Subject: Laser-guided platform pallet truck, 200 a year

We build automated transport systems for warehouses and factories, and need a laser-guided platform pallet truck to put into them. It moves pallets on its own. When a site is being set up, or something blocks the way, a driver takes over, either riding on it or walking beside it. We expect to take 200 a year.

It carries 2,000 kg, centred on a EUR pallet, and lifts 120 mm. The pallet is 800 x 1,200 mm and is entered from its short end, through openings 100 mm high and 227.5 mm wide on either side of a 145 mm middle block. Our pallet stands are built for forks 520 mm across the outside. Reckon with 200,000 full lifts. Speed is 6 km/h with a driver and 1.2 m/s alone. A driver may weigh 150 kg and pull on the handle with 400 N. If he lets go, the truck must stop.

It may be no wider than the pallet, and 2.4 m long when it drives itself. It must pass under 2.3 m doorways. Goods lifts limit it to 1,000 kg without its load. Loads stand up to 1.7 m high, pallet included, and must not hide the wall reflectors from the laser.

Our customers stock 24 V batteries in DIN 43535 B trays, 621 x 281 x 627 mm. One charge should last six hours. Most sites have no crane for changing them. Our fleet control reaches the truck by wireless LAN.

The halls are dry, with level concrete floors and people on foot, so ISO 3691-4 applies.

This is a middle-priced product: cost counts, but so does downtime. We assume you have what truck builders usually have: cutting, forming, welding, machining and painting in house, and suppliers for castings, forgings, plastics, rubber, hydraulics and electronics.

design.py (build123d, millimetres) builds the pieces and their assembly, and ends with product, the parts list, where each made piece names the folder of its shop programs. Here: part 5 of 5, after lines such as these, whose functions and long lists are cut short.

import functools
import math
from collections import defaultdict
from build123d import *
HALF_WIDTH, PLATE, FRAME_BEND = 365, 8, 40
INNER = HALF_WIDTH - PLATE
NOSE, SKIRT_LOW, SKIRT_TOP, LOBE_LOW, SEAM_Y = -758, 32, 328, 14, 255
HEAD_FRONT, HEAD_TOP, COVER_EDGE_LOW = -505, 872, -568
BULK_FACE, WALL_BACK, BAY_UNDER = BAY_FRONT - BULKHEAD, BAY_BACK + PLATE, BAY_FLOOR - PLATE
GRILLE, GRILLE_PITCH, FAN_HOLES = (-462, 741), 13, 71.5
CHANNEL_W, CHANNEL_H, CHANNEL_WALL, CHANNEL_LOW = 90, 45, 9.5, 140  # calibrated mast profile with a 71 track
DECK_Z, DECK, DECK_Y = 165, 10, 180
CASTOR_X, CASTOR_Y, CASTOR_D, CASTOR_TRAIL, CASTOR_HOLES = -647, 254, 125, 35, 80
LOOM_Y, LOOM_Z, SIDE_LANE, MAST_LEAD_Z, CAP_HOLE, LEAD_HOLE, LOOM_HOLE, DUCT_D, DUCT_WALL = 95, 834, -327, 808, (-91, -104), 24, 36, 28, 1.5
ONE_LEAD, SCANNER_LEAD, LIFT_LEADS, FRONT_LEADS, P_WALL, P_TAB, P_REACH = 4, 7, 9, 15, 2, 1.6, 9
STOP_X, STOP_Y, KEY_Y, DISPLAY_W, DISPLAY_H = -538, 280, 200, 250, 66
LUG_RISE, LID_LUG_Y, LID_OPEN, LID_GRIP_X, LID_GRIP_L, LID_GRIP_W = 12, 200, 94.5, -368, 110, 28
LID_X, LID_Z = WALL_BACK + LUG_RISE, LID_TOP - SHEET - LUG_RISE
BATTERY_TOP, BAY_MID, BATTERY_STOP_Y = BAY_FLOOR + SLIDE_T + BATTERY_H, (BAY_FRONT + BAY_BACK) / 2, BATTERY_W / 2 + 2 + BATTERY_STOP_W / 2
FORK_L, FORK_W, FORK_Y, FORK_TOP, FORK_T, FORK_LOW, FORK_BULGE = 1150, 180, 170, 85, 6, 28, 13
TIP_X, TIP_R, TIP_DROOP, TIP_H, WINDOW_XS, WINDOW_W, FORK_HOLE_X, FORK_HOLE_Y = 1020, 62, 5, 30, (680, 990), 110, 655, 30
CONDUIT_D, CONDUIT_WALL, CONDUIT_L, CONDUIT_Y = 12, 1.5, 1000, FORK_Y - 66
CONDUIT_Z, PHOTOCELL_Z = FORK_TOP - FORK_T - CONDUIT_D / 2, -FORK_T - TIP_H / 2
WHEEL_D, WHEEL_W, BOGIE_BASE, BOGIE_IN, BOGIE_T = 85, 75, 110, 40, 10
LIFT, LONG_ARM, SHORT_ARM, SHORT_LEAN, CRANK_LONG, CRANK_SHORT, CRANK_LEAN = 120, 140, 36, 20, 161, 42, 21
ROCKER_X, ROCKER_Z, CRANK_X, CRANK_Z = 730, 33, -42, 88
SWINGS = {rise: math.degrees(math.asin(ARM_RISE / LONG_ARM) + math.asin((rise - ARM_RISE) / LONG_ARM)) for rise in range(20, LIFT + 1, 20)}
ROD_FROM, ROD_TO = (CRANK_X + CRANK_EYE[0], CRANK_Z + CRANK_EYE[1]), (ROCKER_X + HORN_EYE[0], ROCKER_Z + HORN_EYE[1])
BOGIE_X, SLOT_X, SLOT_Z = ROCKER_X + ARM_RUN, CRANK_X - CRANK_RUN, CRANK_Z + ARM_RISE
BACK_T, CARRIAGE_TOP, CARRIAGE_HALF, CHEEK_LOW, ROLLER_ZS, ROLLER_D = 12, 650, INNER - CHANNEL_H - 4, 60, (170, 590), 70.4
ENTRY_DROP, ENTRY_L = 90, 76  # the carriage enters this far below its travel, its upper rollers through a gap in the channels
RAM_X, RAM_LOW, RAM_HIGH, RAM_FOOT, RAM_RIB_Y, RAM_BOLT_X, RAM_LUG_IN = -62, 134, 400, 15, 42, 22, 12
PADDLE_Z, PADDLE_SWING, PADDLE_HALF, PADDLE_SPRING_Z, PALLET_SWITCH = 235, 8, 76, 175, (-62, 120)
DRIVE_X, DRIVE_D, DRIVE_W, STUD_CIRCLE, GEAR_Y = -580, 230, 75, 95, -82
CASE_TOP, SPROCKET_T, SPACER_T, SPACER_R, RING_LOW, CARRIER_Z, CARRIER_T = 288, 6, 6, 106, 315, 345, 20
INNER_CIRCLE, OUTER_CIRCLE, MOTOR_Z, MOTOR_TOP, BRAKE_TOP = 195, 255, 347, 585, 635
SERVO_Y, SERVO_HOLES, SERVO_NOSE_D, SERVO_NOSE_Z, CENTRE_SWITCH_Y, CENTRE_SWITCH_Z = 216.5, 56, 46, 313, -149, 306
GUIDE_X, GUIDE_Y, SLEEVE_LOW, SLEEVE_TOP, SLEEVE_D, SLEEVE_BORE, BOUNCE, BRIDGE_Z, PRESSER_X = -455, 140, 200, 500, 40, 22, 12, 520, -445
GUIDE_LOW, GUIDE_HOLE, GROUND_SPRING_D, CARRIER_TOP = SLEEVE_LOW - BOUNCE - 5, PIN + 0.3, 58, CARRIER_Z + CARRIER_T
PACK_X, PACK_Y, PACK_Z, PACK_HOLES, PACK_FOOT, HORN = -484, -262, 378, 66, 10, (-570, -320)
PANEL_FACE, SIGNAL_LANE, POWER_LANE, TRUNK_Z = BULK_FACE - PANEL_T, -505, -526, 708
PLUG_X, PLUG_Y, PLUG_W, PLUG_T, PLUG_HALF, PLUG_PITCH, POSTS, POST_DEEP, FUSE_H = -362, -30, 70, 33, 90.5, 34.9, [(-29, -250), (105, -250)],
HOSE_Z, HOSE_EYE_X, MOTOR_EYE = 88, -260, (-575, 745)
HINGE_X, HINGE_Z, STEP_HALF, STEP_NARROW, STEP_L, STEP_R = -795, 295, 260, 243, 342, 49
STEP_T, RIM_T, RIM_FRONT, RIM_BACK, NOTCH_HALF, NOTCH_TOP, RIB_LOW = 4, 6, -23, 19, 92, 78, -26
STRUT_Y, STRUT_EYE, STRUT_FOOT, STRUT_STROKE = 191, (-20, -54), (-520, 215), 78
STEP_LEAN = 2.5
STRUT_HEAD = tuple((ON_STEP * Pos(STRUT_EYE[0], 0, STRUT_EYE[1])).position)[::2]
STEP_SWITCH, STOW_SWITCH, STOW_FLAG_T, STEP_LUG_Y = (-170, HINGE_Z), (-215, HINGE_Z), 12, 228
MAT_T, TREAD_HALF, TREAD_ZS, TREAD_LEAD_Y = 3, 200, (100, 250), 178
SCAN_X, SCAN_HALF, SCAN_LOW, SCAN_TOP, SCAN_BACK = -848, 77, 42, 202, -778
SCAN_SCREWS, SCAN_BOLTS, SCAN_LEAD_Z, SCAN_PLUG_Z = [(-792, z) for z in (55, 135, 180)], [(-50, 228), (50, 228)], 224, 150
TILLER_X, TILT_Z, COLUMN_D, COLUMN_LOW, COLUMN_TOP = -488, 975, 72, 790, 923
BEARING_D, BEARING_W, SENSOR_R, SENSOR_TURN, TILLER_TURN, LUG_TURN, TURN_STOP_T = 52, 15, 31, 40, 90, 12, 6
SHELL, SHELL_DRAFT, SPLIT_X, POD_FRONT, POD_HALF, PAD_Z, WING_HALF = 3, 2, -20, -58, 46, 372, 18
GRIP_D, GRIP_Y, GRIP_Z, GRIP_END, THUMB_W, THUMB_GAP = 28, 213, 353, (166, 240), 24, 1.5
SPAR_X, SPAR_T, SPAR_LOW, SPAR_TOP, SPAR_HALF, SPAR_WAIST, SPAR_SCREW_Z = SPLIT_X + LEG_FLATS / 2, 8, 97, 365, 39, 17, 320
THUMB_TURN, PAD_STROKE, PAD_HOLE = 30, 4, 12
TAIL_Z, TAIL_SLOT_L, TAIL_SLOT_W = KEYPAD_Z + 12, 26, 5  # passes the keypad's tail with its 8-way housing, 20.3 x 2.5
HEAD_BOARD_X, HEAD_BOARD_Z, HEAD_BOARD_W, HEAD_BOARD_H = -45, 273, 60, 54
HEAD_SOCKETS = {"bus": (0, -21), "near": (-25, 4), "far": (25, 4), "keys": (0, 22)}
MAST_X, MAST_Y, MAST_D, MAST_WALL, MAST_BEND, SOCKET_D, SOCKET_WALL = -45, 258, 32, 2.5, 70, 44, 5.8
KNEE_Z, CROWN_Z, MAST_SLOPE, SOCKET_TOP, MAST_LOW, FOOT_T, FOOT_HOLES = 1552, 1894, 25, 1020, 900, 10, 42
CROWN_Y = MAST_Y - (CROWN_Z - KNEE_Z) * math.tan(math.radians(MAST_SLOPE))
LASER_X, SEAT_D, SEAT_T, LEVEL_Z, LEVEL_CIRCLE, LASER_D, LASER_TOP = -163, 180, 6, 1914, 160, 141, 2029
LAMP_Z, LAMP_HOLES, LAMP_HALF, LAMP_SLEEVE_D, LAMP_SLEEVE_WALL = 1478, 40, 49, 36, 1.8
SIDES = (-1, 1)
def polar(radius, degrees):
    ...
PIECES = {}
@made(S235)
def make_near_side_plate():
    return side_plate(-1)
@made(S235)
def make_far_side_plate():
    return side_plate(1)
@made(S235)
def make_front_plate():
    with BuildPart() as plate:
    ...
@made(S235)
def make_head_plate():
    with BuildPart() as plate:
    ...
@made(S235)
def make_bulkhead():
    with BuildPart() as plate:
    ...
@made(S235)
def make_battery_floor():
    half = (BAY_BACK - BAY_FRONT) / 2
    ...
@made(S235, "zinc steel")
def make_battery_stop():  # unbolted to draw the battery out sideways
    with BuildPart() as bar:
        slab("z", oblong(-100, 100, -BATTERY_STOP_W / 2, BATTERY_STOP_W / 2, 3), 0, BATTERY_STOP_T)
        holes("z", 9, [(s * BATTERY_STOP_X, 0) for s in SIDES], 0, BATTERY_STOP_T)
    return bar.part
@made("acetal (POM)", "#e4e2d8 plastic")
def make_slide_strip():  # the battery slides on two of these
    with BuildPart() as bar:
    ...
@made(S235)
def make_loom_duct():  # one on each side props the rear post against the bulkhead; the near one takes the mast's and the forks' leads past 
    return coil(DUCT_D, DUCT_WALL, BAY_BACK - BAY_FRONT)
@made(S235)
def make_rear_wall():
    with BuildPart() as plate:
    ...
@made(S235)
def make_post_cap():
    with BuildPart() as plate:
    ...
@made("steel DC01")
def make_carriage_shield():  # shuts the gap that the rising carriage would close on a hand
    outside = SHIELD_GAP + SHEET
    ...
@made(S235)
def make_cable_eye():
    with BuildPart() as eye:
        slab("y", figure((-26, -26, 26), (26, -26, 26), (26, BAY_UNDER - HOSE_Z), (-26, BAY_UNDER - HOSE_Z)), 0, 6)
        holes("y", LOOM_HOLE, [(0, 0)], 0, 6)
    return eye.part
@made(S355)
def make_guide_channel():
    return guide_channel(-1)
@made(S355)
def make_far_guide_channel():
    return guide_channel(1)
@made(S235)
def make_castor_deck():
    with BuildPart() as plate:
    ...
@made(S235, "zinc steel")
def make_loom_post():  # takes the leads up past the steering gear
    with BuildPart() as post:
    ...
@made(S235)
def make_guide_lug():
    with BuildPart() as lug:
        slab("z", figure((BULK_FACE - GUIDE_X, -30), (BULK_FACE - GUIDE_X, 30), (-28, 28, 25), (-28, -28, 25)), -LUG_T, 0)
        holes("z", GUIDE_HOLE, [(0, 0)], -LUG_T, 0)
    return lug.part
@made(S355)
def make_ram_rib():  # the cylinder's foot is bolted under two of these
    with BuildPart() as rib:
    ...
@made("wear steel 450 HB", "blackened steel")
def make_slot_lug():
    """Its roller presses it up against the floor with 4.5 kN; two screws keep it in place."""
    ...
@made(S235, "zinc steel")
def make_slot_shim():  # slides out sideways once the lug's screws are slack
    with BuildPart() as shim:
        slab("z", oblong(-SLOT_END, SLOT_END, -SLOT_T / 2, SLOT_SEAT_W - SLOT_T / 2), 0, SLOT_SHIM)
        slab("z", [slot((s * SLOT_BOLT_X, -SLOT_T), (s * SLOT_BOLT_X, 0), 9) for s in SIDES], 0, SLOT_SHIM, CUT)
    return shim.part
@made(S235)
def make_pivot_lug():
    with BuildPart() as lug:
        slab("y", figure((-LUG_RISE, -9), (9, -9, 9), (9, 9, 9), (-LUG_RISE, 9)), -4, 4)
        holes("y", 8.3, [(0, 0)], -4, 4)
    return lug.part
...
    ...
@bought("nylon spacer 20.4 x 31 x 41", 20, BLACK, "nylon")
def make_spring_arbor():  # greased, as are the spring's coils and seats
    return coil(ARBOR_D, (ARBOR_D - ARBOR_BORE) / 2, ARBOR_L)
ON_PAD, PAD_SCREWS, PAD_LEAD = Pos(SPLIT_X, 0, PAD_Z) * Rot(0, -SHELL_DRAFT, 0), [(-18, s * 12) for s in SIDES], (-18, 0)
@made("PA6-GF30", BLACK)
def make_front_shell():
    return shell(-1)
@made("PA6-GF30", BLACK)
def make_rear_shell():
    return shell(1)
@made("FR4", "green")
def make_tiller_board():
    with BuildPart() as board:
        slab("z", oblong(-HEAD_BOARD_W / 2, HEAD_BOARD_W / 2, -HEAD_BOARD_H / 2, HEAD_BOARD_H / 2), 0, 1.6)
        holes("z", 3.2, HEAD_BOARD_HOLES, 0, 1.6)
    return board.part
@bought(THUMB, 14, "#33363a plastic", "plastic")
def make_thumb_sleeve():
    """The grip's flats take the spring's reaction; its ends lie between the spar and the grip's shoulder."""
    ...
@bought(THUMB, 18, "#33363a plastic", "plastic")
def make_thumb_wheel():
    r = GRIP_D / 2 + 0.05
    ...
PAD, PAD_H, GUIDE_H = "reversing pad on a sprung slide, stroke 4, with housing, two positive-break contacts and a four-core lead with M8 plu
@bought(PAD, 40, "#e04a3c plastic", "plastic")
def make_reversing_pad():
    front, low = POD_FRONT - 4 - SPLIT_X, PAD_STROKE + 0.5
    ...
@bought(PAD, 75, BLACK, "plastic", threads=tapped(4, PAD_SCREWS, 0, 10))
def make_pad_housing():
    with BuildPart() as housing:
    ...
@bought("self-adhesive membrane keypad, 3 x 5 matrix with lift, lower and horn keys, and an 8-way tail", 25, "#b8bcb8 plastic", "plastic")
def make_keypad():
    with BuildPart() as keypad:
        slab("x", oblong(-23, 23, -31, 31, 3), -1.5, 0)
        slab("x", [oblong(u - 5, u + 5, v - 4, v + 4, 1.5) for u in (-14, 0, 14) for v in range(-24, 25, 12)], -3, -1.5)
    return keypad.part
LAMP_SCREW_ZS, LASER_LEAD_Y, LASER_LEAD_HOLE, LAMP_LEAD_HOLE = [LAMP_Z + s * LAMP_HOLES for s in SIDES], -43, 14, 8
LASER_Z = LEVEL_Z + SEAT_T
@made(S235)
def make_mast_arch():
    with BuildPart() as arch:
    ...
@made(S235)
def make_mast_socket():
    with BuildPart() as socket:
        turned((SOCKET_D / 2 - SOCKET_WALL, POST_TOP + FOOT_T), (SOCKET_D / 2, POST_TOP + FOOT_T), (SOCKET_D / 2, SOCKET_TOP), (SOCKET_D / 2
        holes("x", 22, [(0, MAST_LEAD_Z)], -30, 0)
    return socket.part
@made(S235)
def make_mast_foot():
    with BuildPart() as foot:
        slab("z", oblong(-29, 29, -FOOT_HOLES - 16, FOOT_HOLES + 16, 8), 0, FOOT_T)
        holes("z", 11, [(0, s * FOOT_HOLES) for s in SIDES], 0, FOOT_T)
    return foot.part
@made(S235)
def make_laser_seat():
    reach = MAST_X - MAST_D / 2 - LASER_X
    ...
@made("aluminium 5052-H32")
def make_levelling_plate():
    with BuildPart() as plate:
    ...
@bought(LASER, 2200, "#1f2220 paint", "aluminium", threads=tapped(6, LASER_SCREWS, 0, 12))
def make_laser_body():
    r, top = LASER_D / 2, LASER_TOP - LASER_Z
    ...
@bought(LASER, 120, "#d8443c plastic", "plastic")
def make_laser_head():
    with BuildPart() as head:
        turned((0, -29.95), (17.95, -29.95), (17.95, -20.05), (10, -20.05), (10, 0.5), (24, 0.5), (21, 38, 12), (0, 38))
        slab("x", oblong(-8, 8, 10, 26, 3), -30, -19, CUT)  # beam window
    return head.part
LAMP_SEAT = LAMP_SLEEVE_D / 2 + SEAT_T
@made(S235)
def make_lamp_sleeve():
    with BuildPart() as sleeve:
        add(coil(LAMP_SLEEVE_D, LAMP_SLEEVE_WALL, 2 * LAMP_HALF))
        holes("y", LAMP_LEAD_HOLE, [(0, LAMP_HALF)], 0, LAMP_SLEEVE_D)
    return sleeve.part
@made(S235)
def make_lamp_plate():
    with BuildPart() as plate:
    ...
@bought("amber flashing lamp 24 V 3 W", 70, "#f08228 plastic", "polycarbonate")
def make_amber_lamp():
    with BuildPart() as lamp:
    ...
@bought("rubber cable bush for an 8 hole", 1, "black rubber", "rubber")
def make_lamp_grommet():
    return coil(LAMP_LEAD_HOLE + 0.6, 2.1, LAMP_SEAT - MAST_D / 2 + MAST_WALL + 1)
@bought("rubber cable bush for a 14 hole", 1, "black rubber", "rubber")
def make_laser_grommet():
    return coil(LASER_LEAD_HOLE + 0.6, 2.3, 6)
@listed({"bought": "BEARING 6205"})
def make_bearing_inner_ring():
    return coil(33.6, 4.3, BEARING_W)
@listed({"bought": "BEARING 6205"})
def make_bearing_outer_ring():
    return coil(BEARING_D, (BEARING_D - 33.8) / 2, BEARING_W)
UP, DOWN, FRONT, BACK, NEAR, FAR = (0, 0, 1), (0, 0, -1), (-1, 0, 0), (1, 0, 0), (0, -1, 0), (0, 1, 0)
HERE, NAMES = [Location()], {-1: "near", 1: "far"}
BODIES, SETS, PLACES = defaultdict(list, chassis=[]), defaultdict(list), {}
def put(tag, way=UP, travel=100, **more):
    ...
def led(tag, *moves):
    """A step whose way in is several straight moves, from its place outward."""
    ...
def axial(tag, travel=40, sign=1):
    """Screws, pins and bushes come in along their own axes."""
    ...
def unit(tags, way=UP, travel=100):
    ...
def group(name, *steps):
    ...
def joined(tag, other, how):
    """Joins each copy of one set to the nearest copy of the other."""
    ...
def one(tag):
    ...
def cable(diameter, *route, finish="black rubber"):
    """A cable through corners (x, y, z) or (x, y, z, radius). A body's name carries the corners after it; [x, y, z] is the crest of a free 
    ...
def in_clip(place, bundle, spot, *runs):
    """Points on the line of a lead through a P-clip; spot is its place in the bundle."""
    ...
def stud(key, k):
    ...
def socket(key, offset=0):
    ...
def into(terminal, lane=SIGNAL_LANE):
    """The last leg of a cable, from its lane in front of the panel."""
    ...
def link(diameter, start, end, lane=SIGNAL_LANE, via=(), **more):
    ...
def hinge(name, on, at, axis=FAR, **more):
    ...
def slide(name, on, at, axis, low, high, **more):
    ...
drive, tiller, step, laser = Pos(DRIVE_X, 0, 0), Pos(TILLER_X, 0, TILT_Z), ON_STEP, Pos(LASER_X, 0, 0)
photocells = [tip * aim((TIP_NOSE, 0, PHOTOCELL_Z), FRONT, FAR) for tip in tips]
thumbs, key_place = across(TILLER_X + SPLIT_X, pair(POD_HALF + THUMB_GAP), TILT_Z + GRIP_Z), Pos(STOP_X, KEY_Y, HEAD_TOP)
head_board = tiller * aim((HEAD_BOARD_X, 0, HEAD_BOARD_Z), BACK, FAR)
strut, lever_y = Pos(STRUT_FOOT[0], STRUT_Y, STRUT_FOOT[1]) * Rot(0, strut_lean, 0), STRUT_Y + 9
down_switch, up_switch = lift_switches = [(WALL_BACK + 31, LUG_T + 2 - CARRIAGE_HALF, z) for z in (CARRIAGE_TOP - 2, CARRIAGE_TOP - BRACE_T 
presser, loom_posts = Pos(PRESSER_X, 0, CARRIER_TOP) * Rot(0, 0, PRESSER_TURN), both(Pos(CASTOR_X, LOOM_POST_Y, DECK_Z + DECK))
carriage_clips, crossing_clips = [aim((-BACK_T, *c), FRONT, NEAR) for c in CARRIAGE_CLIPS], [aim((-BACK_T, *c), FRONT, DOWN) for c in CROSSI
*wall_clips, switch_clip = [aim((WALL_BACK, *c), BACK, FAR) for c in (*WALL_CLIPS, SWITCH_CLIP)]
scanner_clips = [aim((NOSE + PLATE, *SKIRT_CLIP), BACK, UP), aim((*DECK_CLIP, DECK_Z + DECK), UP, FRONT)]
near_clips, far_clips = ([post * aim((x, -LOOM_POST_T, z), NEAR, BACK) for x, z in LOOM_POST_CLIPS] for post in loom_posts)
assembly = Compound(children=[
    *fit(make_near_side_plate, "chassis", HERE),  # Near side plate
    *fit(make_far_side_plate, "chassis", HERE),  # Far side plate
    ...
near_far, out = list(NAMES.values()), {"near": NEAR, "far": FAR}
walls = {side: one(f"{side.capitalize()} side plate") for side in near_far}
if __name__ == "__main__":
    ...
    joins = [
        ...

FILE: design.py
        *[join for tag, host in (
            ("Stub axle", "Carriage cheek"), ("crank bushes", "Bell crank"), ("crank eye bushes", "Bell crank"), ("slot bushes", "Slot roller"),
            ("rocker bushes", "Rocker"), ("horn bushes", "Rocker"), ("bogie bushes", "Bogie plate"), ("guide bushes", "Guide sleeve"), ("cheek bushes", "Hinge cheek"),
            ("yoke bushes", "Yoke cheek"), ("axle locks", "Bogie plate"), ("rod locks", "Rod eye"), ("rocker locks", "Pivot block"),
            ("bogie locks", "Rocker"), ("Bearing outer ring", "Tiller column"), ("Bearing inner ring", "Tiller stem"),
        ) for join in joined(tag, host, "press")],
        *[[name, one(host), "press"] for name, host in zip(SETS["grommets"], ("Bulkhead", "Rear wall", "Post cap", "Bulkhead", "hose eye"))],
        *joined("scanner grommet", "Scanner bracket", "press"), *joined("motor grommet", "motor eye", "press"), *joined("Lamp grommet", "Lamp plate", "press"), *joined("Laser grommet", "Mast arch", "press"),
        *joined("slot clips", "Slot pin", "snap"), *joined("platform clips", "Platform pin", "snap"), *joined("tilt clip", "Tilt pin", "snap"),
        *joined("lower guide clips", "Guide rod", "snap"), *joined("upper guide clips", "Guide rod", "snap"),
        *joined("Cover pad", "Cover tab", "glue"), *joined("Platform mat", "Platform floor", "glue"), *joined("Presence mat", "Platform floor", "glue"), *joined("Keypad", "Front shell", "glue"),
    ]

    joints = [
        slide("lift", "chassis", (RAM_X, 0, RAM_HIGH), UP, 0, LIFT),
        slide("suspension", "chassis", (GUIDE_X, -GUIDE_Y, CARRIER_Z), UP, -BOUNCE, BOUNCE, holds_by="load"),
        hinge("steering", "suspension", (DRIVE_X, 0, 330), UP, range=[-90, 90]),
        hinge("servo", "suspension", (DRIVE_X, SERVO_Y, CARRIER_TOP + 10), UP),
        hinge("traction", "steering", (DRIVE_X, -50, AXLE_Z)),
        hinge("layshaft", "steering", (DRIVE_X, GEAR_Y, 220), UP),
        hinge("rotor", "steering", (DRIVE_X, 0, MOTOR_Z + 10), UP),
        hinge("laser", "chassis", (LASER_X, 0, LASER_TOP - 10), UP),
        hinge("tiller turn", "chassis", (TILLER_X, 0, COLUMN_TOP - 8), UP, range=[-TILLER_TURN, TILLER_TURN], holds_by="hand"),
        hinge("tiller tilt", "tiller turn", (TILLER_X, 0, TILT_Z), NEAR, range=[0, 90], holds_by="hand"),  # let go, its spring stands it up
        hinge("platform", "chassis", (HINGE_X, 0, HINGE_Z), NEAR, range=[0, 90 - STEP_LEAN], holds_by=[one("Strut tube"), one("Strut rod")]),
        hinge("strut", "chassis", (STRUT_FOOT[0], STRUT_Y, STRUT_FOOT[1])),
        slide("strut rod", "strut", (strut * Pos(0, 0, 170)).position, Plane(strut).z_dir, -STRUT_STROKE, 0),
        hinge("lid", "chassis", (LID_X, 0, LID_Z), range=[0, LID_OPEN], holds_by=[one("lid lugs"), one("lid washers")]),  # pressed together by the disc spring
        hinge("paddle", "lift", (LUG_RISE, 0, PADDLE_Z), range=[0, PADDLE_SWING], holds_by="load"),
        hinge("key", "chassis", key_place.position, UP, range=[-KEY_TURN, KEY_TURN], holds_by=[one("Key switch"), one("Key barrel")]),  # by its own detents
        slide("reversing pad", "tiller tilt", (tiller * ON_PAD * Pos(-8, 0, GUIDE_H)).position, -Plane(tiller * ON_PAD).z_dir, 0, PAD_STROKE, holds_by="hand"),
    ]
    loops = [{"between": ["strut rod", "platform"], "at": [STRUT_HEAD[0], STRUT_Y, STRUT_HEAD[1]], "axis": list(FAR)}]
    for s, side in NAMES.items():
        y = s * FORK_Y
        joints += [
            hinge(f"crank {side}", "lift", (CRANK_X, y, CRANK_Z), NEAR),
            hinge(f"slot rollers {side}", f"crank {side}", (SLOT_X, y, SLOT_Z)),  # the two rollers turn free of each other
            hinge(f"rod {side}", f"crank {side}", (ROD_FROM[0], y, ROD_FROM[1])),
            hinge(f"rocker {side}", "lift", (ROCKER_X, y, ROCKER_Z)),
            hinge(f"bogie {side}", f"rocker {side}", (BOGIE_X, y, WHEEL_D / 2), NEAR),  # free: the floor keeps it level
            *[hinge(f"{end} wheel {side}", f"bogie {side}", (BOGIE_X + k * BOGIE_BASE / 2, y, WHEEL_D / 2)) for k, end in ((-1, "inner"), (1, "outer"))],
            *[hinge(f"{level} roller {side}", "lift", (-CHANNEL_W / 2, s * (CARRIAGE_HALF + 20), z)) for level, z in zip(("lower", "upper"), ROLLER_ZS)],
            *[hinge(f"{level} thrust roller {side}", "lift", (-CHANNEL_W / 2, s * (CARRIAGE_HALF + THRUST_OUT), z), BACK) for level, z in zip(("lower", "upper"), ROLLER_ZS)],
            hinge(f"thumb {side}", "tiller tilt", (TILLER_X + SPLIT_X, s * (POD_HALF + THUMB_W / 2), TILT_Z + GRIP_Z), range=[-THUMB_TURN, THUMB_TURN], holds_by="hand"),
            hinge(f"castor {side}", "chassis", (CASTOR_X, s * CASTOR_Y, 138), UP),
            hinge(f"castor wheel {side}", f"castor {side}", (CASTOR_X - CASTOR_TRAIL, s * CASTOR_Y, CASTOR_D / 2)),
        ]
        loops += [{"between": ["chassis", f"slot rollers {side}"], "type": "slot", "at": [SLOT_X, y, SLOT_Z], "axis": list(FAR), "along": list(BACK)},
                  {"between": [f"rod {side}", f"rocker {side}"], "at": [ROD_TO[0], y, ROD_TO[1]], "axis": list(FAR)}]

    def on(side, tag, travel=40, sign=1):
        return axial(f"{tag} {side}", travel, sign)

    def linkage(side):
        """One fork's crank, rod, rocker and bogie."""
        eyes = SETS[f"Rod eye {side}"]
        return [
            group(f"bogie {side}", put(f"Wheel axle {side}"), unit([f"Load wheel {side}", f"Load wheel core {side}"], FAR), *on(side, "Bogie plate"), *on(side, "bogie bushes"), *on(side, "axle locks", 40, -1)),
            group(f"rocker {side}", put(f"Rocker {side}"), *on(side, "rocker bushes"), *on(side, "horn bushes"), put(f"@bogie {side}", DOWN), *on(side, "Bogie shaft", 150), *on(side, "bogie locks")),
            group(f"crank {side}", put(f"Bell crank {side}"), *on(side, "crank bushes"), *on(side, "crank eye bushes")),
            group(f"linkage {side}", put(f"Rod bar {side}"), *[put(eye, way) for eye, way in zip(eyes, (NEAR, FAR) * 2)],
                  put(f"@crank {side}", UP), put(f"@rocker {side}", BACK), *on(side, "Rod pin", 85), *on(side, "rod locks")),
        ]

    def roller(name, its_bush):
        way = Plane(PLACES[name]).z_dir
        return [group(name.lower(), put(name), put(its_bush, -way, 30)), put("@" + name.lower(), way, 40)]

    inward = {"near": FAR, "far": NEAR}
    order = [
        # The chassis is welded in a fixture and powder coated. Screws without a lock nut go in with medium thread locker
        put("Battery floor"), put("hose eye", DOWN), put("Bulkhead", FRONT), put("Guide lug", FRONT), put("Rear wall", BACK), put("Loom duct"), put("Ram rib", BACK),
        put("Switch lug", BACK), put("wall lugs", BACK), put("Castor deck", FRONT), put("Strut lug"), put(walls["near"], NEAR, 150), put(walls["far"], FAR, 150),
        put("Front plate", FRONT), put("Hinge cheek", FRONT), *[put(f"{tag} {side}", inward[side], 50) for tag in ("channels", "Cover tab") for side in near_far],
        put("Post cap", BACK, 130), put("Hinge cover tab"), put("Head plate"), put("Tiller column", UP, 150), put("Turn stop"),
        *axial("cheek bushes"), *axial("grommets", 20), put("Horn"), *[unit([f"{tag} {side}" for tag in ("Castor plate", "Castor fork", "Castor wheel")], DOWN, 200) for side in near_far],
        *[{"put": SETS["castor nuts"][k::2], "from": list(way), "travel": 25} for k, way in enumerate((NEAR, FAR))], led("castor bolts", (0, 0, 220), (-300, 0, 0)),
        *axial("switches", 80), *axial("switch nuts", 80), *axial("chassis clips"), *axial("chassis clip screws"), put("Slot shim", DOWN), put("Slot lug", DOWN), *axial("slot bolts"),
        # Fork carriage and lift linkage
        *linkage("near"), *linkage("far"),
        group("carriage", put("Carriage plate"), put("Carriage cheek", FRONT), put("Crank lug", FRONT), put("Ram cap", FRONT), put("Ram lug", FRONT), put("Carriage brace"), put("paddle lugs", BACK), put("Fork", BACK),
              put("Fork conduit", DOWN), put("Pivot block", DOWN), put("Fork rib", DOWN), put("Fork tie", DOWN), put("Fork tip", BACK), put("Tip band", DOWN), *axial("Fork photocell", 80, -1), *axial("photocell nuts", 75),
              *[{"put": list(roller), "from": list(Plane(PLACES[roller[0]]).z_dir), "travel": 40} for roller in zip(SETS["Stub axle"], SETS["Carriage roller"], SETS["Thrust roller"])],
              *[put(f"@linkage {side}", DOWN, 150) for side in near_far], *axial("Rocker shaft", 190, -1), *axial("rocker locks", 60),
              *[put(f"crank shafts {side}", inward[side], 125) for side in near_far], *axial("crank clips", 20),
              *axial("spring pilot"), put("Paddle spring", BACK), *axial("pallet switch", 60, -1), *axial("pallet switch nut", 45), put("Pallet paddle", BACK), *axial("Paddle pin", 170), *axial("Small circlip"),
              *axial("carriage clips"), *axial("carriage clip screws")),
        # With the chassis on trestles, the carriage is rolled in low and raised; the cylinder goes in and out from below on its own
        led("@carriage", (0, 0, -ENTRY_DROP), (250, 0, 0)),
        *[put(f"Slot pin {side}", inward[side], 80) for side in near_far],
        *[step for pieces in zip(SETS["Slot roller"], SETS["slot bushes"]) for step in roller(*pieces)], *axial("slot clips"),
        unit(["Lift barrel", "Lift ram"], DOWN, 390), *axial("barrel bolts", 130), put("ram washer", UP, 380), *axial("ram screw", 410),
        # Drive unit
        group("gearbox", unit(["Gear case", "Input pinion", "Layshaft", "Wheel hub"]), put("Drive wheel", FAR), *axial("wheel bolts"),
              put(SETS["Sprocket spacer"][0]), put("Steering sprocket"), put(SETS["Sprocket spacer"][1]), unit(["Slewing outer ring", "Slewing inner ring"]), *axial("case bolts", 80)),
        group("drive", put("Drive carrier"), put("Guide sleeve", UP, 180), put("Chain guard", DOWN), *axial("guide bushes"), unit(["Steering servo", "Servo shaft"]), *axial("servo washers"), *axial("servo bolts", 50),
              put("Servo sprocket", DOWN), *axial("sprocket screw"), put("@gearbox", DOWN), *axial("ring bolts", 50), {"put": SETS["Steering chain"], "in_place": "wound"}, *axial("centre switch", 70), *axial("centre switch nut")),
        *[step for side in near_far for step in (group(f"guide {side}", put(f"Guide rod {side}"), *on(side, "lower guide clips", 25)), led(f"@guide {side}", (0, 0, 180), (-400, 0, 0)))],
        led("@drive", (0, 0, 345), (-450, 0, 0)), *axial("upper guide clips", 25),
        unit(["Pressure barrel", "Pressure plunger"], UP, 30), put("Ground spring", UP, 180), put("tie rods", UP, 30), put("tie rod locks", UP, 230),
        # The bridge is laid on the free springs, 41 above its seat, and drawn down with the nuts; a jack under the wheel brings its holes in line
        led("Spring bridge", (0, 0, 70), (-100, 0, 0)), put("draw nuts", UP, 55), put("jam nuts", UP, 50), *axial("bridge washers"), *axial("bridge bolts"), *axial("plunger screw"),
        led("Power pack", (0, 0, 130), (-400, 0, 0)), led("pack bolts", (-30, 0, 0), (0, 0, 320), (-400, 0, 0)),
        group("strut", unit(["Strut tube", "Strut rod"])), put("@strut", tuple(Plane(strut).z_dir), 330), *axial("foot screw", 25),
        # Electrics and tiller
        group("panel", put("Electrical panel"), put("units", FRONT), *axial("unit screws"), *axial("Board spacer"), put("Signal board", FRONT), *axial("board screws")),
        put("Fan", FAR, 40), *axial("fan screws"), put("@panel", FRONT, 400), *axial("panel bolts"),
        group("motor", unit(["Traction stator", "Traction rotor"]), unit(["Brake", "Brake disc"]), *axial("brake bolts", 70),
              unit(["Traction encoder", "Encoder hub"]), *axial("encoder screws"), *axial("encoder hub screw")),
        led("@motor", (0, 0, 70), (-400, 0, 0)), led("motor bolts", (0, 0, 340), (-400, 0, 0)),
        led("Loom post", (0, 0, 20), (-50, 0, 0), (0, 0, 160), (-300, 0, 0)), led("post screws", (0, 0, 30), (-50, 0, 0), (0, 0, 160), (-300, 0, 0)),
        *axial("post clips", 15), *axial("post clip screws", 15),
        *[{"put": [SETS["Bearing outer ring"][k], SETS["Bearing inner ring"][k]], "from": list(way), "travel": 30} for k, way in enumerate((DOWN, UP))],
        group("stem", put("Tiller stem"), put("Stem ring"), put("Yoke base"), put("Turn lug", DOWN), put("Yoke cheek"), put("Yoke stop"), *axial("yoke bushes", 15), put("Tilt switch", BACK), *axial("tilt switch screws")),
        put("@stem", UP, 200), put("Stop collar", DOWN, 50), *axial("collar screw"), unit(["Tiller sensor", "Sensor hub"], DOWN, 50), led("sensor screws", (0, 0, -62), (-400, 0, 0)), *axial("sensor hub screw"),
        group("arm", put("Tiller arm"), put("Tiller spar", FRONT)), put("@arm", UP, 80), group("spring", put("Tiller spring"), put("Spring arbor", FAR, 50)), put("@spring", FRONT, 70), *axial("Tilt pin", 90), *axial("tilt clip"),
        put("Rear shell", BACK), *axial("head screws"), *axial("head nuts", 50), *axial("spar screw", 60),
        *[step for side, grip in zip(near_far, SETS["Grip"])
          for step in (group(f"grip {side}", put(grip), unit([f"Thumb sleeve {side}", f"Thumb wheel {side}"], inward[side], 70)), put(f"@grip {side}", FRONT))], *axial("grip screws"),
        group("front shell", put("Front shell"), unit(["Reversing pad", "Pad housing"]), *axial("pad screws", 20), put("Keypad", FRONT), put("Tiller board", BACK), *axial("head board screws")),
        put("@front shell", FRONT), *axial("shell screws", 80),
        # Battery, lid and mast
        put("Slide strip"), *axial("slide screws"), group("battery", put("Battery"), *axial("Battery fuse"), put("Battery plug"), *axial("plug screws", 50)), put("@battery", FAR, 700),
        *[step for s, side in NAMES.items() for step in (put(f"Battery stop {side}", out[side]), led(f"stop bolts {side}", (0, 0, 40), (0, s * 100, 0)))],
        put("Battery clamp", UP), *axial("clamp washers"), *axial("clamp bolts"),
        *[led(name, (0, 0, PLATE + 1), (0, s * 100, 0)) for name, s in zip(SETS["Battery door"], SIDES)],
        *[led(name, Plane(PLACES[name]).z_dir * 40, (0, math.copysign(7, PLACES[name].position.Y), 0), (0, 0, 200)) for name in SETS["door screws"]],
        put("Hinge cover", UP, 30), *axial("hinge cover screws"),
        group("lid", put("Battery lid"), put("lid lugs", DOWN)), put("@lid"), put("lid washers", BACK, 40), *axial("Disc spring", 20), *axial("lid bolts"), *axial("lid nuts", 25),
        group("laser", put("Levelling plate"), unit(["Laser body", "Laser head"]), *axial("laser screws")),
        group("mast", put("Mast arch"), put("Lamp sleeve", DOWN, 640), put("Mast socket", DOWN, 150), put("Mast foot", DOWN), put("Laser seat", FRONT), *axial("levelling screws"), *axial("seat nuts"), put("levelling nuts"),
              put("Laser grommet", UP, 20), put("@laser"), *[put(f"{tag} {side}", out[side]) for tag in ("Lamp plate", "Lamp grommet", "Amber lamp") for side in near_far], *axial("lamp screws")),
        put("@mast", BACK, 150), *axial("mast bolts"), put("Carriage shield", BACK, 40), *axial("shield screws"),
        # Covers, guard and platform
        group("far arm", put(SETS["Cover arm"][1]), put("motor eye", NEAR), *axial("motor grommet", 20)), put("@far arm", FRONT), put(one("Cover arm"), FRONT), *axial("arm washers"), *axial("arm screws"),
        *axial("Cover pad", 10), group("front cover", put("Front cover"), *axial("Platform buffer"), *axial("buffer nuts")), put("@front cover", FRONT, 300), *axial("cover washers"), *axial("front screws"), put("Cover spacer"),
        group("top cover", put("Top cover"), *axial("Display"), *axial("display screws"), put("Stop button"), unit(["Key switch", "Key barrel"]), *axial("Button nut", 50)),
        led("@top cover", (0, 0, 50), (-250, 0, 0)), *axial("top washers"), *axial("top screws"),
        group("scanner", put("Scanner bracket"), unit(["Scanner", "Scanner window", "Scanner plug"], FRONT), *axial("scanner screws")), put("@scanner", FRONT), *axial("bracket bolts"), *axial("scanner grommet", 20),
        group("guard", put(SETS["Guard band"][0]), put("Guard floor", DOWN), put("Guard tie"), put(SETS["Guard band"][1]), put("Guard deck")),
        put("@guard", FRONT, 200), put("Guard shim", FRONT), *axial("guard bolts"),
        group("platform", put("Platform floor"), put("Platform rim", FRONT), put("Platform frame", FRONT), put("Platform rib", FRONT), put("Platform lug", FRONT), put("Platform flag", DOWN), put("Platform lever", DOWN),
              put("Stow flag", BACK), put("Platform mat", BACK), put("Presence mat", BACK)),
        put("@platform", FRONT), put("outer shims", FRONT, 50), *axial("Platform pin", 70), *axial("inner shims", 15), *axial("platform clips", 15), *axial("lever screw", 25),
    ]

    # Supply rails
    #   24 V power, 300 A (420 A for seconds): battery, 300 A fuse on its plus post, SB350 plug, first bar of the fuse block, main contactor, second bar (50 mm2).
    #     From there 250 A to the traction controller (35 mm2), 150 A to the pump contactor (25 mm2) and 30 A to the steering controller (6 mm2); all return to the battery's minus.
    #   24 V key, 10 A: fuse on the first bar, key switch. It feeds the key inputs of the traction and steering controllers, which pre-charge and start
    #     before the contactor closes, and the converter. With the key off nothing draws current.
    #   24 V control, 6 A: isolated converter; it feeds the signal board, safety controller, guidance controller, radio, display, scanner and laser.
    #   5 V, 1 A: a step-down converter on the signal board, and one on the tiller board.
    # Drivers and inputs
    #   Traction controller: armature, field and the encoder's first output; it asks for the main contactor and the brake, and feeds the tiller board.
    #   Tiller board: both thumb wheels and the keypad, on the CAN bus.
    #   Steering controller: servo and its encoder, tiller sensor.
    #   Signal board: pump contactor coil, lowering valve, horn, fan and lamps; up, down, pallet, platform and centre switches.
    #   Guidance controller: laser, radio, display and the CAN bus.
    #   The CAN bus ends in 120 ohms at the safety controller and on the tiller board; the steering controller hangs on a short stub.
    # Safety controller (Safety relay)
    #   It reads on leads of their own: both stop buttons, the key's mode, scanner, stow switch, switch mat, the second outputs of both encoders,
    #     the two tilt switches and the reversing pad's two contacts. Two channels that disagree stop the truck.
    #   On the CAN bus it tells guidance, traction and steering the mode, the speed allowed, and when to stop or back away.
    #   Two force-guided contacts in series lie in each of three coil leads: main contactor, brake and lowering valve. The contactor's mirror contact is read back before each start.
    #   The scanner's warning field slows the truck. Its protective field, or the tiller out of its drive zone asks for a stop on the motor; the controller
    #     watches the ramp, and drops brake and enable at standstill, or at once if the ramp isn't kept. The contactor stays in, so the truck goes on steering.
    #   The reversing pad sends the truck away from the operator; if it still runs toward him, brake and enable drop.
    #   A stop button drops brake, enable and lowering valve at once, whatever the other controllers do, and the contactor at standstill, after 2 s at the latest.
    #   Automatic: platform right up, 1.2 m/s, with the field picked from speed and steering angle; forks first 0.3 m/s.
    #   Manual, platform down and a rider on the mat: 1.67 m/s. Only then is the scanner muted. With the platform down and empty, or half way, the truck stands.
    #   Manual, platform right up: 0.3 m/s, and the scanner's shortest field, 150 beyond the guard, stops the truck within 90, before the guard meets a foot.
    red, trunk = "#b8281e rubber", [(60, TRUNK_Z), (-55, TRUNK_Z)]
    plug_z, post_z = BATTERY_TOP + PLUG_T / 2, BATTERY_TOP - POST_DEEP
    on_step = lambda *corners: [tuple((step * Pos(corner)).position) for corner in corners]
    on_head_board = lambda key, *rises: [tuple((head_board * Pos(*HEAD_SOCKETS[key], rise)).position) for rise in rises]
    under_key = lambda dx, dy, z: [(STOP_X + dx, KEY_Y + dy, HEAD_TOP - 42), (STOP_X + dx, KEY_Y + dy, z)]
    on_tiller = lambda *corners: [tuple((tiller * Pos(corner)).position) for corner in corners]

    def from_battery(post, pole):
        x, y = BAY_MID + post[0], post[1]
        lane, low = PLUG_X + PLUG_PITCH / 2 * pole, post_z + FUSE_H * (pole < 0)
        return [(x, y, low), (x, y, low + 50), (lane, -190 + 18 * pole, plug_z), (lane, PLUG_Y - PLUG_HALF, plug_z)]

    def from_plug(pole):
        """In a loop over the battery, long enough to pull the plug and hang it aside."""
        x, bow, z = PLUG_X + PLUG_PITCH / 2 * pole, -265 - 9 * pole, LOOM_Z + 7.2 * pole
        return [(x, PLUG_Y + PLUG_HALF, plug_z), (x, 205 - 12 * pole, plug_z), (bow, 205 - 12 * pole, z), (bow, LOOM_Y, z)]

    def round_motor(y, dx, dz):
        """Over the motor, in a loop that takes the steering's twist, and through the eye where the leads are tied."""
        return [(DRIVE_X - 30, y / 2, 735), [DRIVE_X + 25, y / 2 - 10, 800], "chassis", *[(MOTOR_EYE[0] + dx, eye_y, MOTOR_EYE[1] + dz) for eye_y in (70, 185)]]

    def along_battery(dy, dz, terminal, lane=SIGNAL_LANE + 10):
        """Through the duct beside the battery."""
        return [*[(x, SIDE_LANE + dy, MAST_LEAD_Z + dz) for x in (-88, SIGNAL_LANE + 35)], *into(terminal, lane)]

    def to_relay(terminal):
        """From the far side along the trunk to the safety controller."""
        return [(POWER_LANE, 185, TRUNK_Z + 20), *[(SIGNAL_LANE - 5, *corner) for corner in trunk], *into(terminal)]

    def down_mast(y, dz):
        return [(MAST_X, y, MAST_LEAD_Z + dz), (-88, y, MAST_LEAD_Z + dz)]

    def up_post(k, terminal):
        """Through the clips of the near loom post: the scanner's lead in the middle, the others round it."""
        spot = polar((FRONT_LEADS - ONE_LEAD) / 2, 60 * k) if k else (0, 0)
        return [*in_clip(near_clips[0], FRONT_LEADS, spot, -25), *in_clip(near_clips[1], FRONT_LEADS, spot, 70), *into(terminal, SIGNAL_LANE - 15)]

    def through_cap(dx, dy):
        return [(CAP_HOLE[0] + dx, CAP_HOLE[1] + dy, z) for z in (up_switch[2], MAST_LEAD_Z - 6)]

    def round_lift(k):
        """Clipped up the carriage's back and over; from there to the clips on the rear wall it hangs in a loop that takes the stroke."""
        u, v = polar((LIFT_LEADS - ONE_LEAD) / 2 - 0.1, 120 * k - 30)
        over, down = in_clip(carriage_clips[2], LIFT_LEADS, (-u, v), 30 - u, -25)
        return [*in_clip(carriage_clips[0], LIFT_LEADS, (u, v), -25), *in_clip(carriage_clips[1], LIFT_LEADS, (u, v), 30 - u), over, down, [(WALL_BACK - BACK_T) / 2, down[1], 200],
                "chassis", *in_clip(wall_clips[0], LIFT_LEADS, (u, v), -25), *in_clip(wall_clips[1], LIFT_LEADS, (u, v), 20), *through_cap(v, u + 4)]

    def from_tip(place, y):
        """From a photocell through the fork's conduit and the carriage plate; the far one crosses the plate's back under two clips."""
        ends = [tuple((place * Pos(0, 0, SWITCH_L + more)).position) for more in (0, 16)]
        crossing = [*in_clip(crossing_clips[0], ONE_LEAD, (0, 0), -16), *in_clip(crossing_clips[1], ONE_LEAD, (0, 0), 65)] if y > 0 else [(-24, -92, 130)]
        return ["lift", *ends, (TIP_X + 10, y, CONDUIT_Z), (-30, y, CONDUIT_Z), *crossing]

    def down_stem(x, y):
        """Through the hollow stem, to a loop that takes the tiller's turn."""
        return [(TILLER_X + x, y, STEM_LOW), [TILLER_X + x, y, TRUNK_Z - 6], "chassis"]

    def down_arm(y):
        """In front of the spar, and in a loop round the tilt pin."""
        return [*on_tiller((SPLIT_X + 1, y, 150), (SPLIT_X + 1, y, 50)), [TILLER_X - 32, y, TILT_Z + 20], "tiller turn", *on_tiller((-29, y, -16), (-3, y, -32)), *down_stem(-3, y)]

    cables = [
        # Power
        *[cable(14, *from_battery(post, pole), finish=finish) for post, pole, finish in zip(POSTS, SIDES, (red, "black rubber"))],
        cable(14, *from_plug(-1), (POWER_LANE - 8, LOOM_Y, LOOM_Z - 7.2), (POWER_LANE - 8, LOOM_Y, TRUNK_Z + 6), *into(stud("fuses", 0), POWER_LANE - 8), finish=red),
        cable(14, *from_plug(1), (POWER_LANE - 24, LOOM_Y, LOOM_Z + 7.2), (POWER_LANE - 12, LOOM_Y + 20, 775), *into(stud("traction", 1), POWER_LANE - 12)),
        link(14, stud("fuses", 0), stud("main", 0), POWER_LANE - 6, finish=red),
        link(14, stud("main", 1), stud("fuses", 1), POWER_LANE, finish=red),
        link(12, stud("fuses", 2), stud("traction", 0), POWER_LANE - 8, finish=red),
        link(10, stud("fuses", 3), stud("pump", 1), POWER_LANE + 12, finish=red),
        link(6, stud("fuses", 4), stud("steering", 0), via=trunk[::-1], finish=red),
        link(6, stud("traction", 1), stud("steering", 1)),
        cable(4, *under_key(-4, -4, 760), *[(SIGNAL_LANE - 10, *corner) for corner in trunk], *into(socket("fuses")), finish=red),
        *[cable(4, *under_key(4, dy, z), *into(end), finish=red) for dy, z, end in ((-4, 800, stud("converter", 1)), (0, 750, socket("traction", 20)), (4, 785, socket("steering", 10)))],
        link(4, stud("traction", 1), stud("converter", 0)),
        *[cable(10, (PACK_X - 72, PACK_Y + dy, PACK_Z + 155), (-596, PACK_Y + dy, PACK_Z + 155), (-596, PACK_Y + dy, 700 - dy / 3), (POWER_LANE - 12, -150, 700 - dy / 3), *into(end, POWER_LANE - 4), finish=finish)
          for dy, end, finish in ((15, stud("pump", 0), red), (-15, stud("traction", 1), "black rubber"))],
        # Traction motor, brake, encoder and steering servo
        *[cable(d, "steering", (DRIVE_X - 93, y, 580), (DRIVE_X - 93, y, 715), *round_motor(y, *place), *into(stud("traction", k), POWER_LANE - 4))
          for d, y, k, place in ((7, -22, 2, (0, 8)), (12, -6, 3, (-7, -4)), (12, 12, 4, (7, -4)))],
        cable(5, "steering", (DRIVE_X - 65, 0, BRAKE_TOP - 15), (DRIVE_X - 80, 0, BRAKE_TOP - 15), (DRIVE_X - 80, 30, 700), *round_motor(30, -9, 8), *to_relay(socket("relay", 21))),
        *[cable(d, "steering", (DRIVE_X - 28, 0, z), (DRIVE_X - 80, 0, z), (DRIVE_X - 80, y, 700), *round_motor(y, *place), *end)
          for d, z, y, place, end in ((5, BRAKE_TOP + 16, 24, (9, 8), into(socket("traction", 30))), (4, BRAKE_TOP + 22, -34, (0, -13), to_relay(stud("relay", 3))))],
        *[cable(d, "suspension", (DRIVE_X - 58, SERVO_Y + dy, 532), (DRIVE_X - 82, SERVO_Y + dy, 532), (DRIVE_X - 82, SERVO_Y + dy, 600), [DRIVE_X - 82, SERVO_Y + dy, 760], "chassis", (DRIVE_X, SERVO_Y + dy, 760), *end)
          for d, dy, end in ((6, -4, into(stud("steering", 2))), (6, -12, into(stud("steering", 3))), (5, 4, into(socket("steering", 20))), (4, 12, to_relay(stud("relay", 4))))],
        # Control supply and bus
        link(5, socket("converter"), socket("supply"), via=trunk),
        link(4, socket("converter", 8), socket("guidance", 25), via=trunk),
        link(4, socket("converter", -8), socket("relay", -21), via=trunk),
        link(4, socket("guidance", 12), socket("radio"), via=[(-55, TRUNK_Z - 6)]),
        link(4, socket("guidance", -30), socket("bus in")),
        link(4, socket("guidance", 32), stud("relay", 9)),
        link(4, socket("bus out"), socket("traction", -30), via=trunk[::-1]),
        link(4, socket("traction", -18), socket("steering")),
        link(4, socket("pump"), socket("pump coil")),
        cable(4, *[tuple((ON_DESK * Pos(0, -80, -depth)).position) for depth in (24, 55)], *into(socket("guidance"), POWER_LANE)),
        # Through the safety controller's contacts: contactor coil, brake coil (with the enable) and lowering valve; back to it, the mirror contact
        link(4, socket("traction", -8), socket("relay", 15), via=trunk), link(4, socket("relay", 9), socket("main", -6)),
        link(5, socket("traction"), socket("relay", 3), via=trunk),
        link(4, socket("valve"), socket("relay", -9)),
        link(4, socket("main", 6), socket("relay", -3)),
        # Its inputs: stop buttons, key, scanner, platform and fork tips; those from the tiller follow below
        cable(4, *under_key(-4, 4, 775), *[(SIGNAL_LANE - 5, *corner) for corner in trunk], *into(stud("relay", 0))),

        cable(4, (STOP_X, STOP_Y, HEAD_TOP - 42), (STOP_X, STOP_Y, 770), *[(SIGNAL_LANE - 5, *corner) for corner in trunk], *into(stud("relay", 0))),
        cable(4, (STOP_X, -STOP_Y, HEAD_TOP - 42), (STOP_X, -STOP_Y, 783), *into(stud("relay", 2))),
        cable(SCANNER_LEAD, (SCAN_BACK - 22, 0, SCAN_TOP), (SCAN_BACK - 22, 0, SCAN_LEAD_Z), (NOSE + 30, 0, SCAN_LEAD_Z), *in_clip(scanner_clips[0], SCANNER_LEAD, (0, 0), -36, 70),
              *in_clip(scanner_clips[1], SCANNER_LEAD, (0, 0), -40, 35), *up_post(0, stud("relay", 1))),
        cable(4, (NOSE - 0.5 + SWITCH_L, *STOW_SWITCH), (-660, *STOW_SWITCH), *up_post(1, stud("relay", 5))),
        cable(ONE_LEAD, "platform", *on_step(*[(RIM_BACK + STEP_T + 2.05, TREAD_LEAD_Y, z) for z in (TREAD_ZS[0], 12)]), [NOSE - 6, TREAD_LEAD_Y, HINGE_Z - 25], "chassis", (NOSE + 12, TREAD_LEAD_Y, HINGE_Z + 5),
              (NOSE + 35, TREAD_LEAD_Y, HINGE_Z + 10), (-690, 270, 330), *in_clip(far_clips[0], ONE_LEAD, (0, 0), -25), *in_clip(far_clips[1], ONE_LEAD, (0, 0), 80), *to_relay(stud("relay", 5))),
        *[cable(4, *from_tip(place, s * CONDUIT_Y), *round_lift(1 - s), *along_battery(2 * s + 4, -3, stud("relay", 6), SIGNAL_LANE - 8)) for s, place in zip(SIDES, photocells)],
        # Valve, horn, fan and switches in the drive compartment
        cable(4, (PACK_X - 108, PACK_Y - 22, PACK_Z), (-625, PACK_Y - 22, PACK_Z), *up_post(4, socket("relay", -15))),
        cable(4, (*HORN, DECK_Z + DECK + 32), (*HORN, 235), (-625, -270, 290), *up_post(3, socket("horn"))),
        cable(3, (GRILLE[0] - 34, 25 - INNER, GRILLE[1] - 34), (GRILLE[0] - 34, 50 - INNER, GRILLE[1] - 34), *into(socket("fan"), GRILLE[0] - 20)),
        cable(4, (NOSE - 0.5 + SWITCH_L, *STEP_SWITCH), (-666, *STEP_SWITCH), (-655, -225, 320), *up_post(6, socket("platform"))),
        cable(4, "suspension", *[(DRIVE_X, CENTRE_SWITCH_Y, CENTRE_SWITCH_Z + SWITCH_L + dz) for dz in (0, 20)], [DRIVE_X - 25, -185, 490], "chassis", (-635, -235, 385), *up_post(2, socket("centre"))),
        # Tiller: through the hollow arm and stem, with a loop at each joint
        cable(6, "tiller tilt", *on_head_board("bus", 1.6, 26), *down_arm(3), (SIGNAL_LANE, 70, TRUNK_Z + 6), *into(socket("traction", 10))),
        cable(4, "tiller tilt", *on_tiller((ON_PAD * Pos(*PAD_LEAD)).position, (SPLIT_X + PAD_LEAD[0], 0, 345), (SPLIT_X + 3, -6, 322), (SPLIT_X + 3, -6, 200)),
              *down_arm(-3.5), (SIGNAL_LANE, -60, TRUNK_Z + 12), *into(stud("relay", 8), SIGNAL_LANE - 8)),
        *[cable(3, "tiller tilt", *on_tiller(*[(SPLIT_X - 10.5, s * y, z) for y, z in ((SPAR_HALF + 0.2, GRIP_Z - 8), (14, GRIP_Z - 8), (14, 305))]), *on_head_board(side, 22, 1.6)) for s, side in NAMES.items()],
        cable(1, "tiller tilt", *on_tiller((POD_FRONT, 0, TAIL_Z), (HEAD_BOARD_X + 18, 0, TAIL_Z)), *on_head_board("keys", 18, 1.6)),  # flat, 20 wide
        *[cable(3, "tiller turn", *on_tiller(*[(x, s * y, YOKE_FLOOR + 4) for x, y in ((35, TILT_SWITCH_Y), (45, TILT_SWITCH_Y), (45, 2), (4, 2))]),
                *down_stem(4, 2 * s), (SIGNAL_LANE, -60, TRUNK_Z + 4 + 2 * s), *into(stud("relay", 7), SIGNAL_LANE - 8)) for s in SIDES],
        cable(4, (TILLER_X - 24, 0, COLUMN_LOW - 27), (TILLER_X - 45, 0, COLUMN_LOW - 27), (TILLER_X - 45, 70, COLUMN_LOW - 27), *into(socket("steering", -20))),
        # Mast and fork end
        cable(7, *[tuple((laser * Rot(0, 0, -20) * Pos(r, 0, LASER_Z + 24)).position) for r in (LASER_D / 2 + 28, LASER_D / 2 + 55)], (MAST_X, LASER_LEAD_Y, CROWN_Z - 4),
              (MAST_X, -CROWN_Y, CROWN_Z - 3, 45), (MAST_X, 3 - MAST_Y, KNEE_Z, MAST_BEND), (MAST_X + 4, 3 - MAST_Y, LAMP_Z), *down_mast(3 - MAST_Y, 2), *along_battery(3, 2, socket("guidance", -15))),
        *[cable(4, (MAST_X, s * (MAST_Y + LAMP_SEAT), LAMP_Z), (MAST_X, s * (MAST_Y + 3), LAMP_Z), *down_mast(s * (MAST_Y + 3), -3), *along_battery(-4, 2 * s, socket("lamps"))) for s in SIDES],
        cable(4, tuple(Vector(up_switch) + Vector(FAR) * SWITCH_L), tuple(Vector(up_switch) + Vector(FAR) * (SWITCH_L + 20)), *through_cap(4, -4), *along_battery(3, -5, socket("up"))),
        cable(4, *[tuple(Vector(down_switch) + Vector(FAR) * (SWITCH_L + more)) for more in (0, 30)], *in_clip(switch_clip, ONE_LEAD, (0, 0), -30, 20), *through_cap(-3, -4), *along_battery(-2, -6, socket("down"))),
        cable(4, "lift", (LUG_RISE + 13 - SWITCH_L, *PALLET_SWITCH), (-66, *PALLET_SWITCH), (-66, -68, 160), (-24, -66, 175), *round_lift(1), *along_battery(0, -6, socket("pallet"))),
        # Hydraulic hoses
        cable(13, (PACK_X - 82, PACK_Y + 28, PACK_Z), (-610, PACK_Y + 28, PACK_Z), (-610, PACK_Y + 28, 235), (-510, -168, 225), (-505, -165, 100), (-410, -100, HOSE_Z), (-330, 0, HOSE_Z), (RAM_X - 22, 0, HOSE_Z)),
        cable(10, (PACK_X - 20, PACK_Y + 61, PACK_Z + 12), (PACK_X - 20, PACK_Y + 82, PACK_Z + 12), [PACK_X - 20, -115, 450], "suspension", *[tuple((presser * Pos(0, -reach, 28)).position) for reach in (65, 22)]),
    ]

    product = {
        "name": "Laser-guided platform pallet truck",
        "yearly": 200,

        "pieces": PIECES,
        "bodies": dict(BODIES),
        "joins": joins,
        "joints": joints,
        "loops": loops,
        "stops": [
            {"joint": "lift", "at": 0, "between": [one("Lift ram"), one("Lift barrel")]}, {"joint": "lift", "at": LIFT, "between": [one("Lift ram"), one("Lift barrel")]},
            {"joint": "suspension", "at": -BOUNCE, "between": [one("draw nuts"), one("Spring bridge")]},
            {"joint": "suspension", "at": BOUNCE, "between": [one("Pressure barrel"), one("Pressure plunger")]},
            *[{"joint": "tiller turn", "at": s * TILLER_TURN, "between": [one("Turn lug"), one("Turn stop")]} for s in SIDES],
            *[{"joint": "tiller tilt", "at": at, "between": [one("Tiller arm"), stop]} for at, stop in zip((90, 0), SETS["Yoke stop"])],
            {"joint": "platform", "at": 90 - STEP_LEAN, "between": [one("Platform rim"), walls["near"]]},
            {"joint": "lid", "at": 0, "between": [one("Battery lid"), one("Battery door")]}, {"joint": "lid", "at": LID_OPEN, "between": [one("Battery lid"), one("Mast arch")]},
            *[{"joint": "paddle", "at": at, "between": [one("Pallet paddle"), one("Carriage plate")]} for at in (0, PADDLE_SWING)],
            *[{"joint": "key", "at": s * KEY_TURN, "between": [one("Key barrel"), one("Key switch")]} for s in SIDES],
            *[{"joint": "reversing pad", "at": at, "between": [one("Reversing pad"), one("Pad housing")]} for at in (0, PAD_STROKE)],
            *[{"joint": f"thumb {side}", "at": s * THUMB_TURN, "between": [one(f"Thumb wheel {side}"), one(f"Thumb sleeve {side}")]} for side in near_far for s in SIDES],
        ],
        "couples": [
            {"follows": "layshaft", "drive": "traction", "ratio": 4.7, "between": [one("Layshaft"), one("Wheel hub")], "unit": True},
            {"follows": "rotor", "drive": "layshaft", "ratio": -3.83, "between": [one("Input pinion"), one("Layshaft")], "unit": True},
            {"follows": "servo", "drive": "steering", "between": [one("Servo sprocket"), one("Steering sprocket")], "belt": one("Steering chain")},
        ],
        "springs": [
            *[{"copy": name, "from": ["suspension", [GUIDE_X, s * GUIDE_Y, CARRIER_TOP]], "to": ["chassis", [GUIDE_X, s * GUIDE_Y, BRIDGE_Z]]} for s, name in zip(SIDES, SETS["Ground spring"])],
            {"copy": one("Paddle spring"), "from": ["lift", [0, 0, PADDLE_SPRING_Z]], "to": ["paddle", [PADDLE_SPRING_L, 0, PADDLE_SPRING_Z]]},
            {"copy": one("Tiller spring"), "from": ["tiller turn", list((tiller * Pos(SPRING_TIPS[0])).position)], "to": ["tiller tilt", list((tiller * Pos(SPRING_TIPS[1])).position)]},
        ],
        "drives": [
            {"joint": "traction", "by": [one("Traction stator"), one("Traction rotor")], "rated": 130, "peak": 350, "speed": 830, "brake": True},
            {"joint": "steering", "by": [one("Steering servo"), one("Servo shaft")], "rated": 145, "peak": 250, "speed": 90},
            {"joint": "lift", "by": [one("Lift barrel"), one("Lift ram")], "rated": 23500, "peak": 25500, "speed": 50, "brake": True},
            {"joint": "laser", "by": [one("Laser body"), one("Laser head")], "rated": 0.02, "peak": 0.05, "speed": 2160},
        ],
        "rolls": {"along": list(BACK), "driven_by": "traction",
                  "wheels": [["traction", one("Drive wheel")], *[[body, copies[0]] for body, copies in BODIES.items() if "wheel" in body]]},
        "tools": [{"on": name, "at": [600, s * FORK_Y, FORK_TOP], "payload_kg": 1000} for s, name in zip(SIDES, SETS["Fork"])],
        "carries": [{"on": SETS["Fork"], "newtons": 19620}],
        "cables": cables,
        "order": order,
        "show": [
            {"move": {"traction": 300, "laser": 720}, "seconds": 1.5},
            {"move": {"paddle": PADDLE_SWING, "laser": 900}, "seconds": 0.3},
            *[{"move": {"lift": rise, "bogie near": swing, "bogie far": swing, "laser": 900 + 6 * rise}, "seconds": 0.3, "steady": True} for rise, swing in SWINGS.items()],
            {"light": True, "move": {"traction": -200, "laser": 2340}, "seconds": 1.6},
            {"move": {"steering": 60, "laser": 2700}, "seconds": 0.8},
            {"move": {"steering": 0, "platform": 90 - STEP_LEAN, "tiller tilt": 45, "tiller turn": 30, "laser": 3060}, "seconds": 1.2},
        ],
        "spec": {
            "size": [2105, 730, 2068], "grams": 880000,
            "volts": 24, "watts": 2000, "run_hours": 6,
            "loads": [{"joint": "platform", "newtons": 1500}, {"joint": "tiller tilt", "newtons": 400}, {"joint": "tiller turn", "newton_metres": 140}],
        },
    }
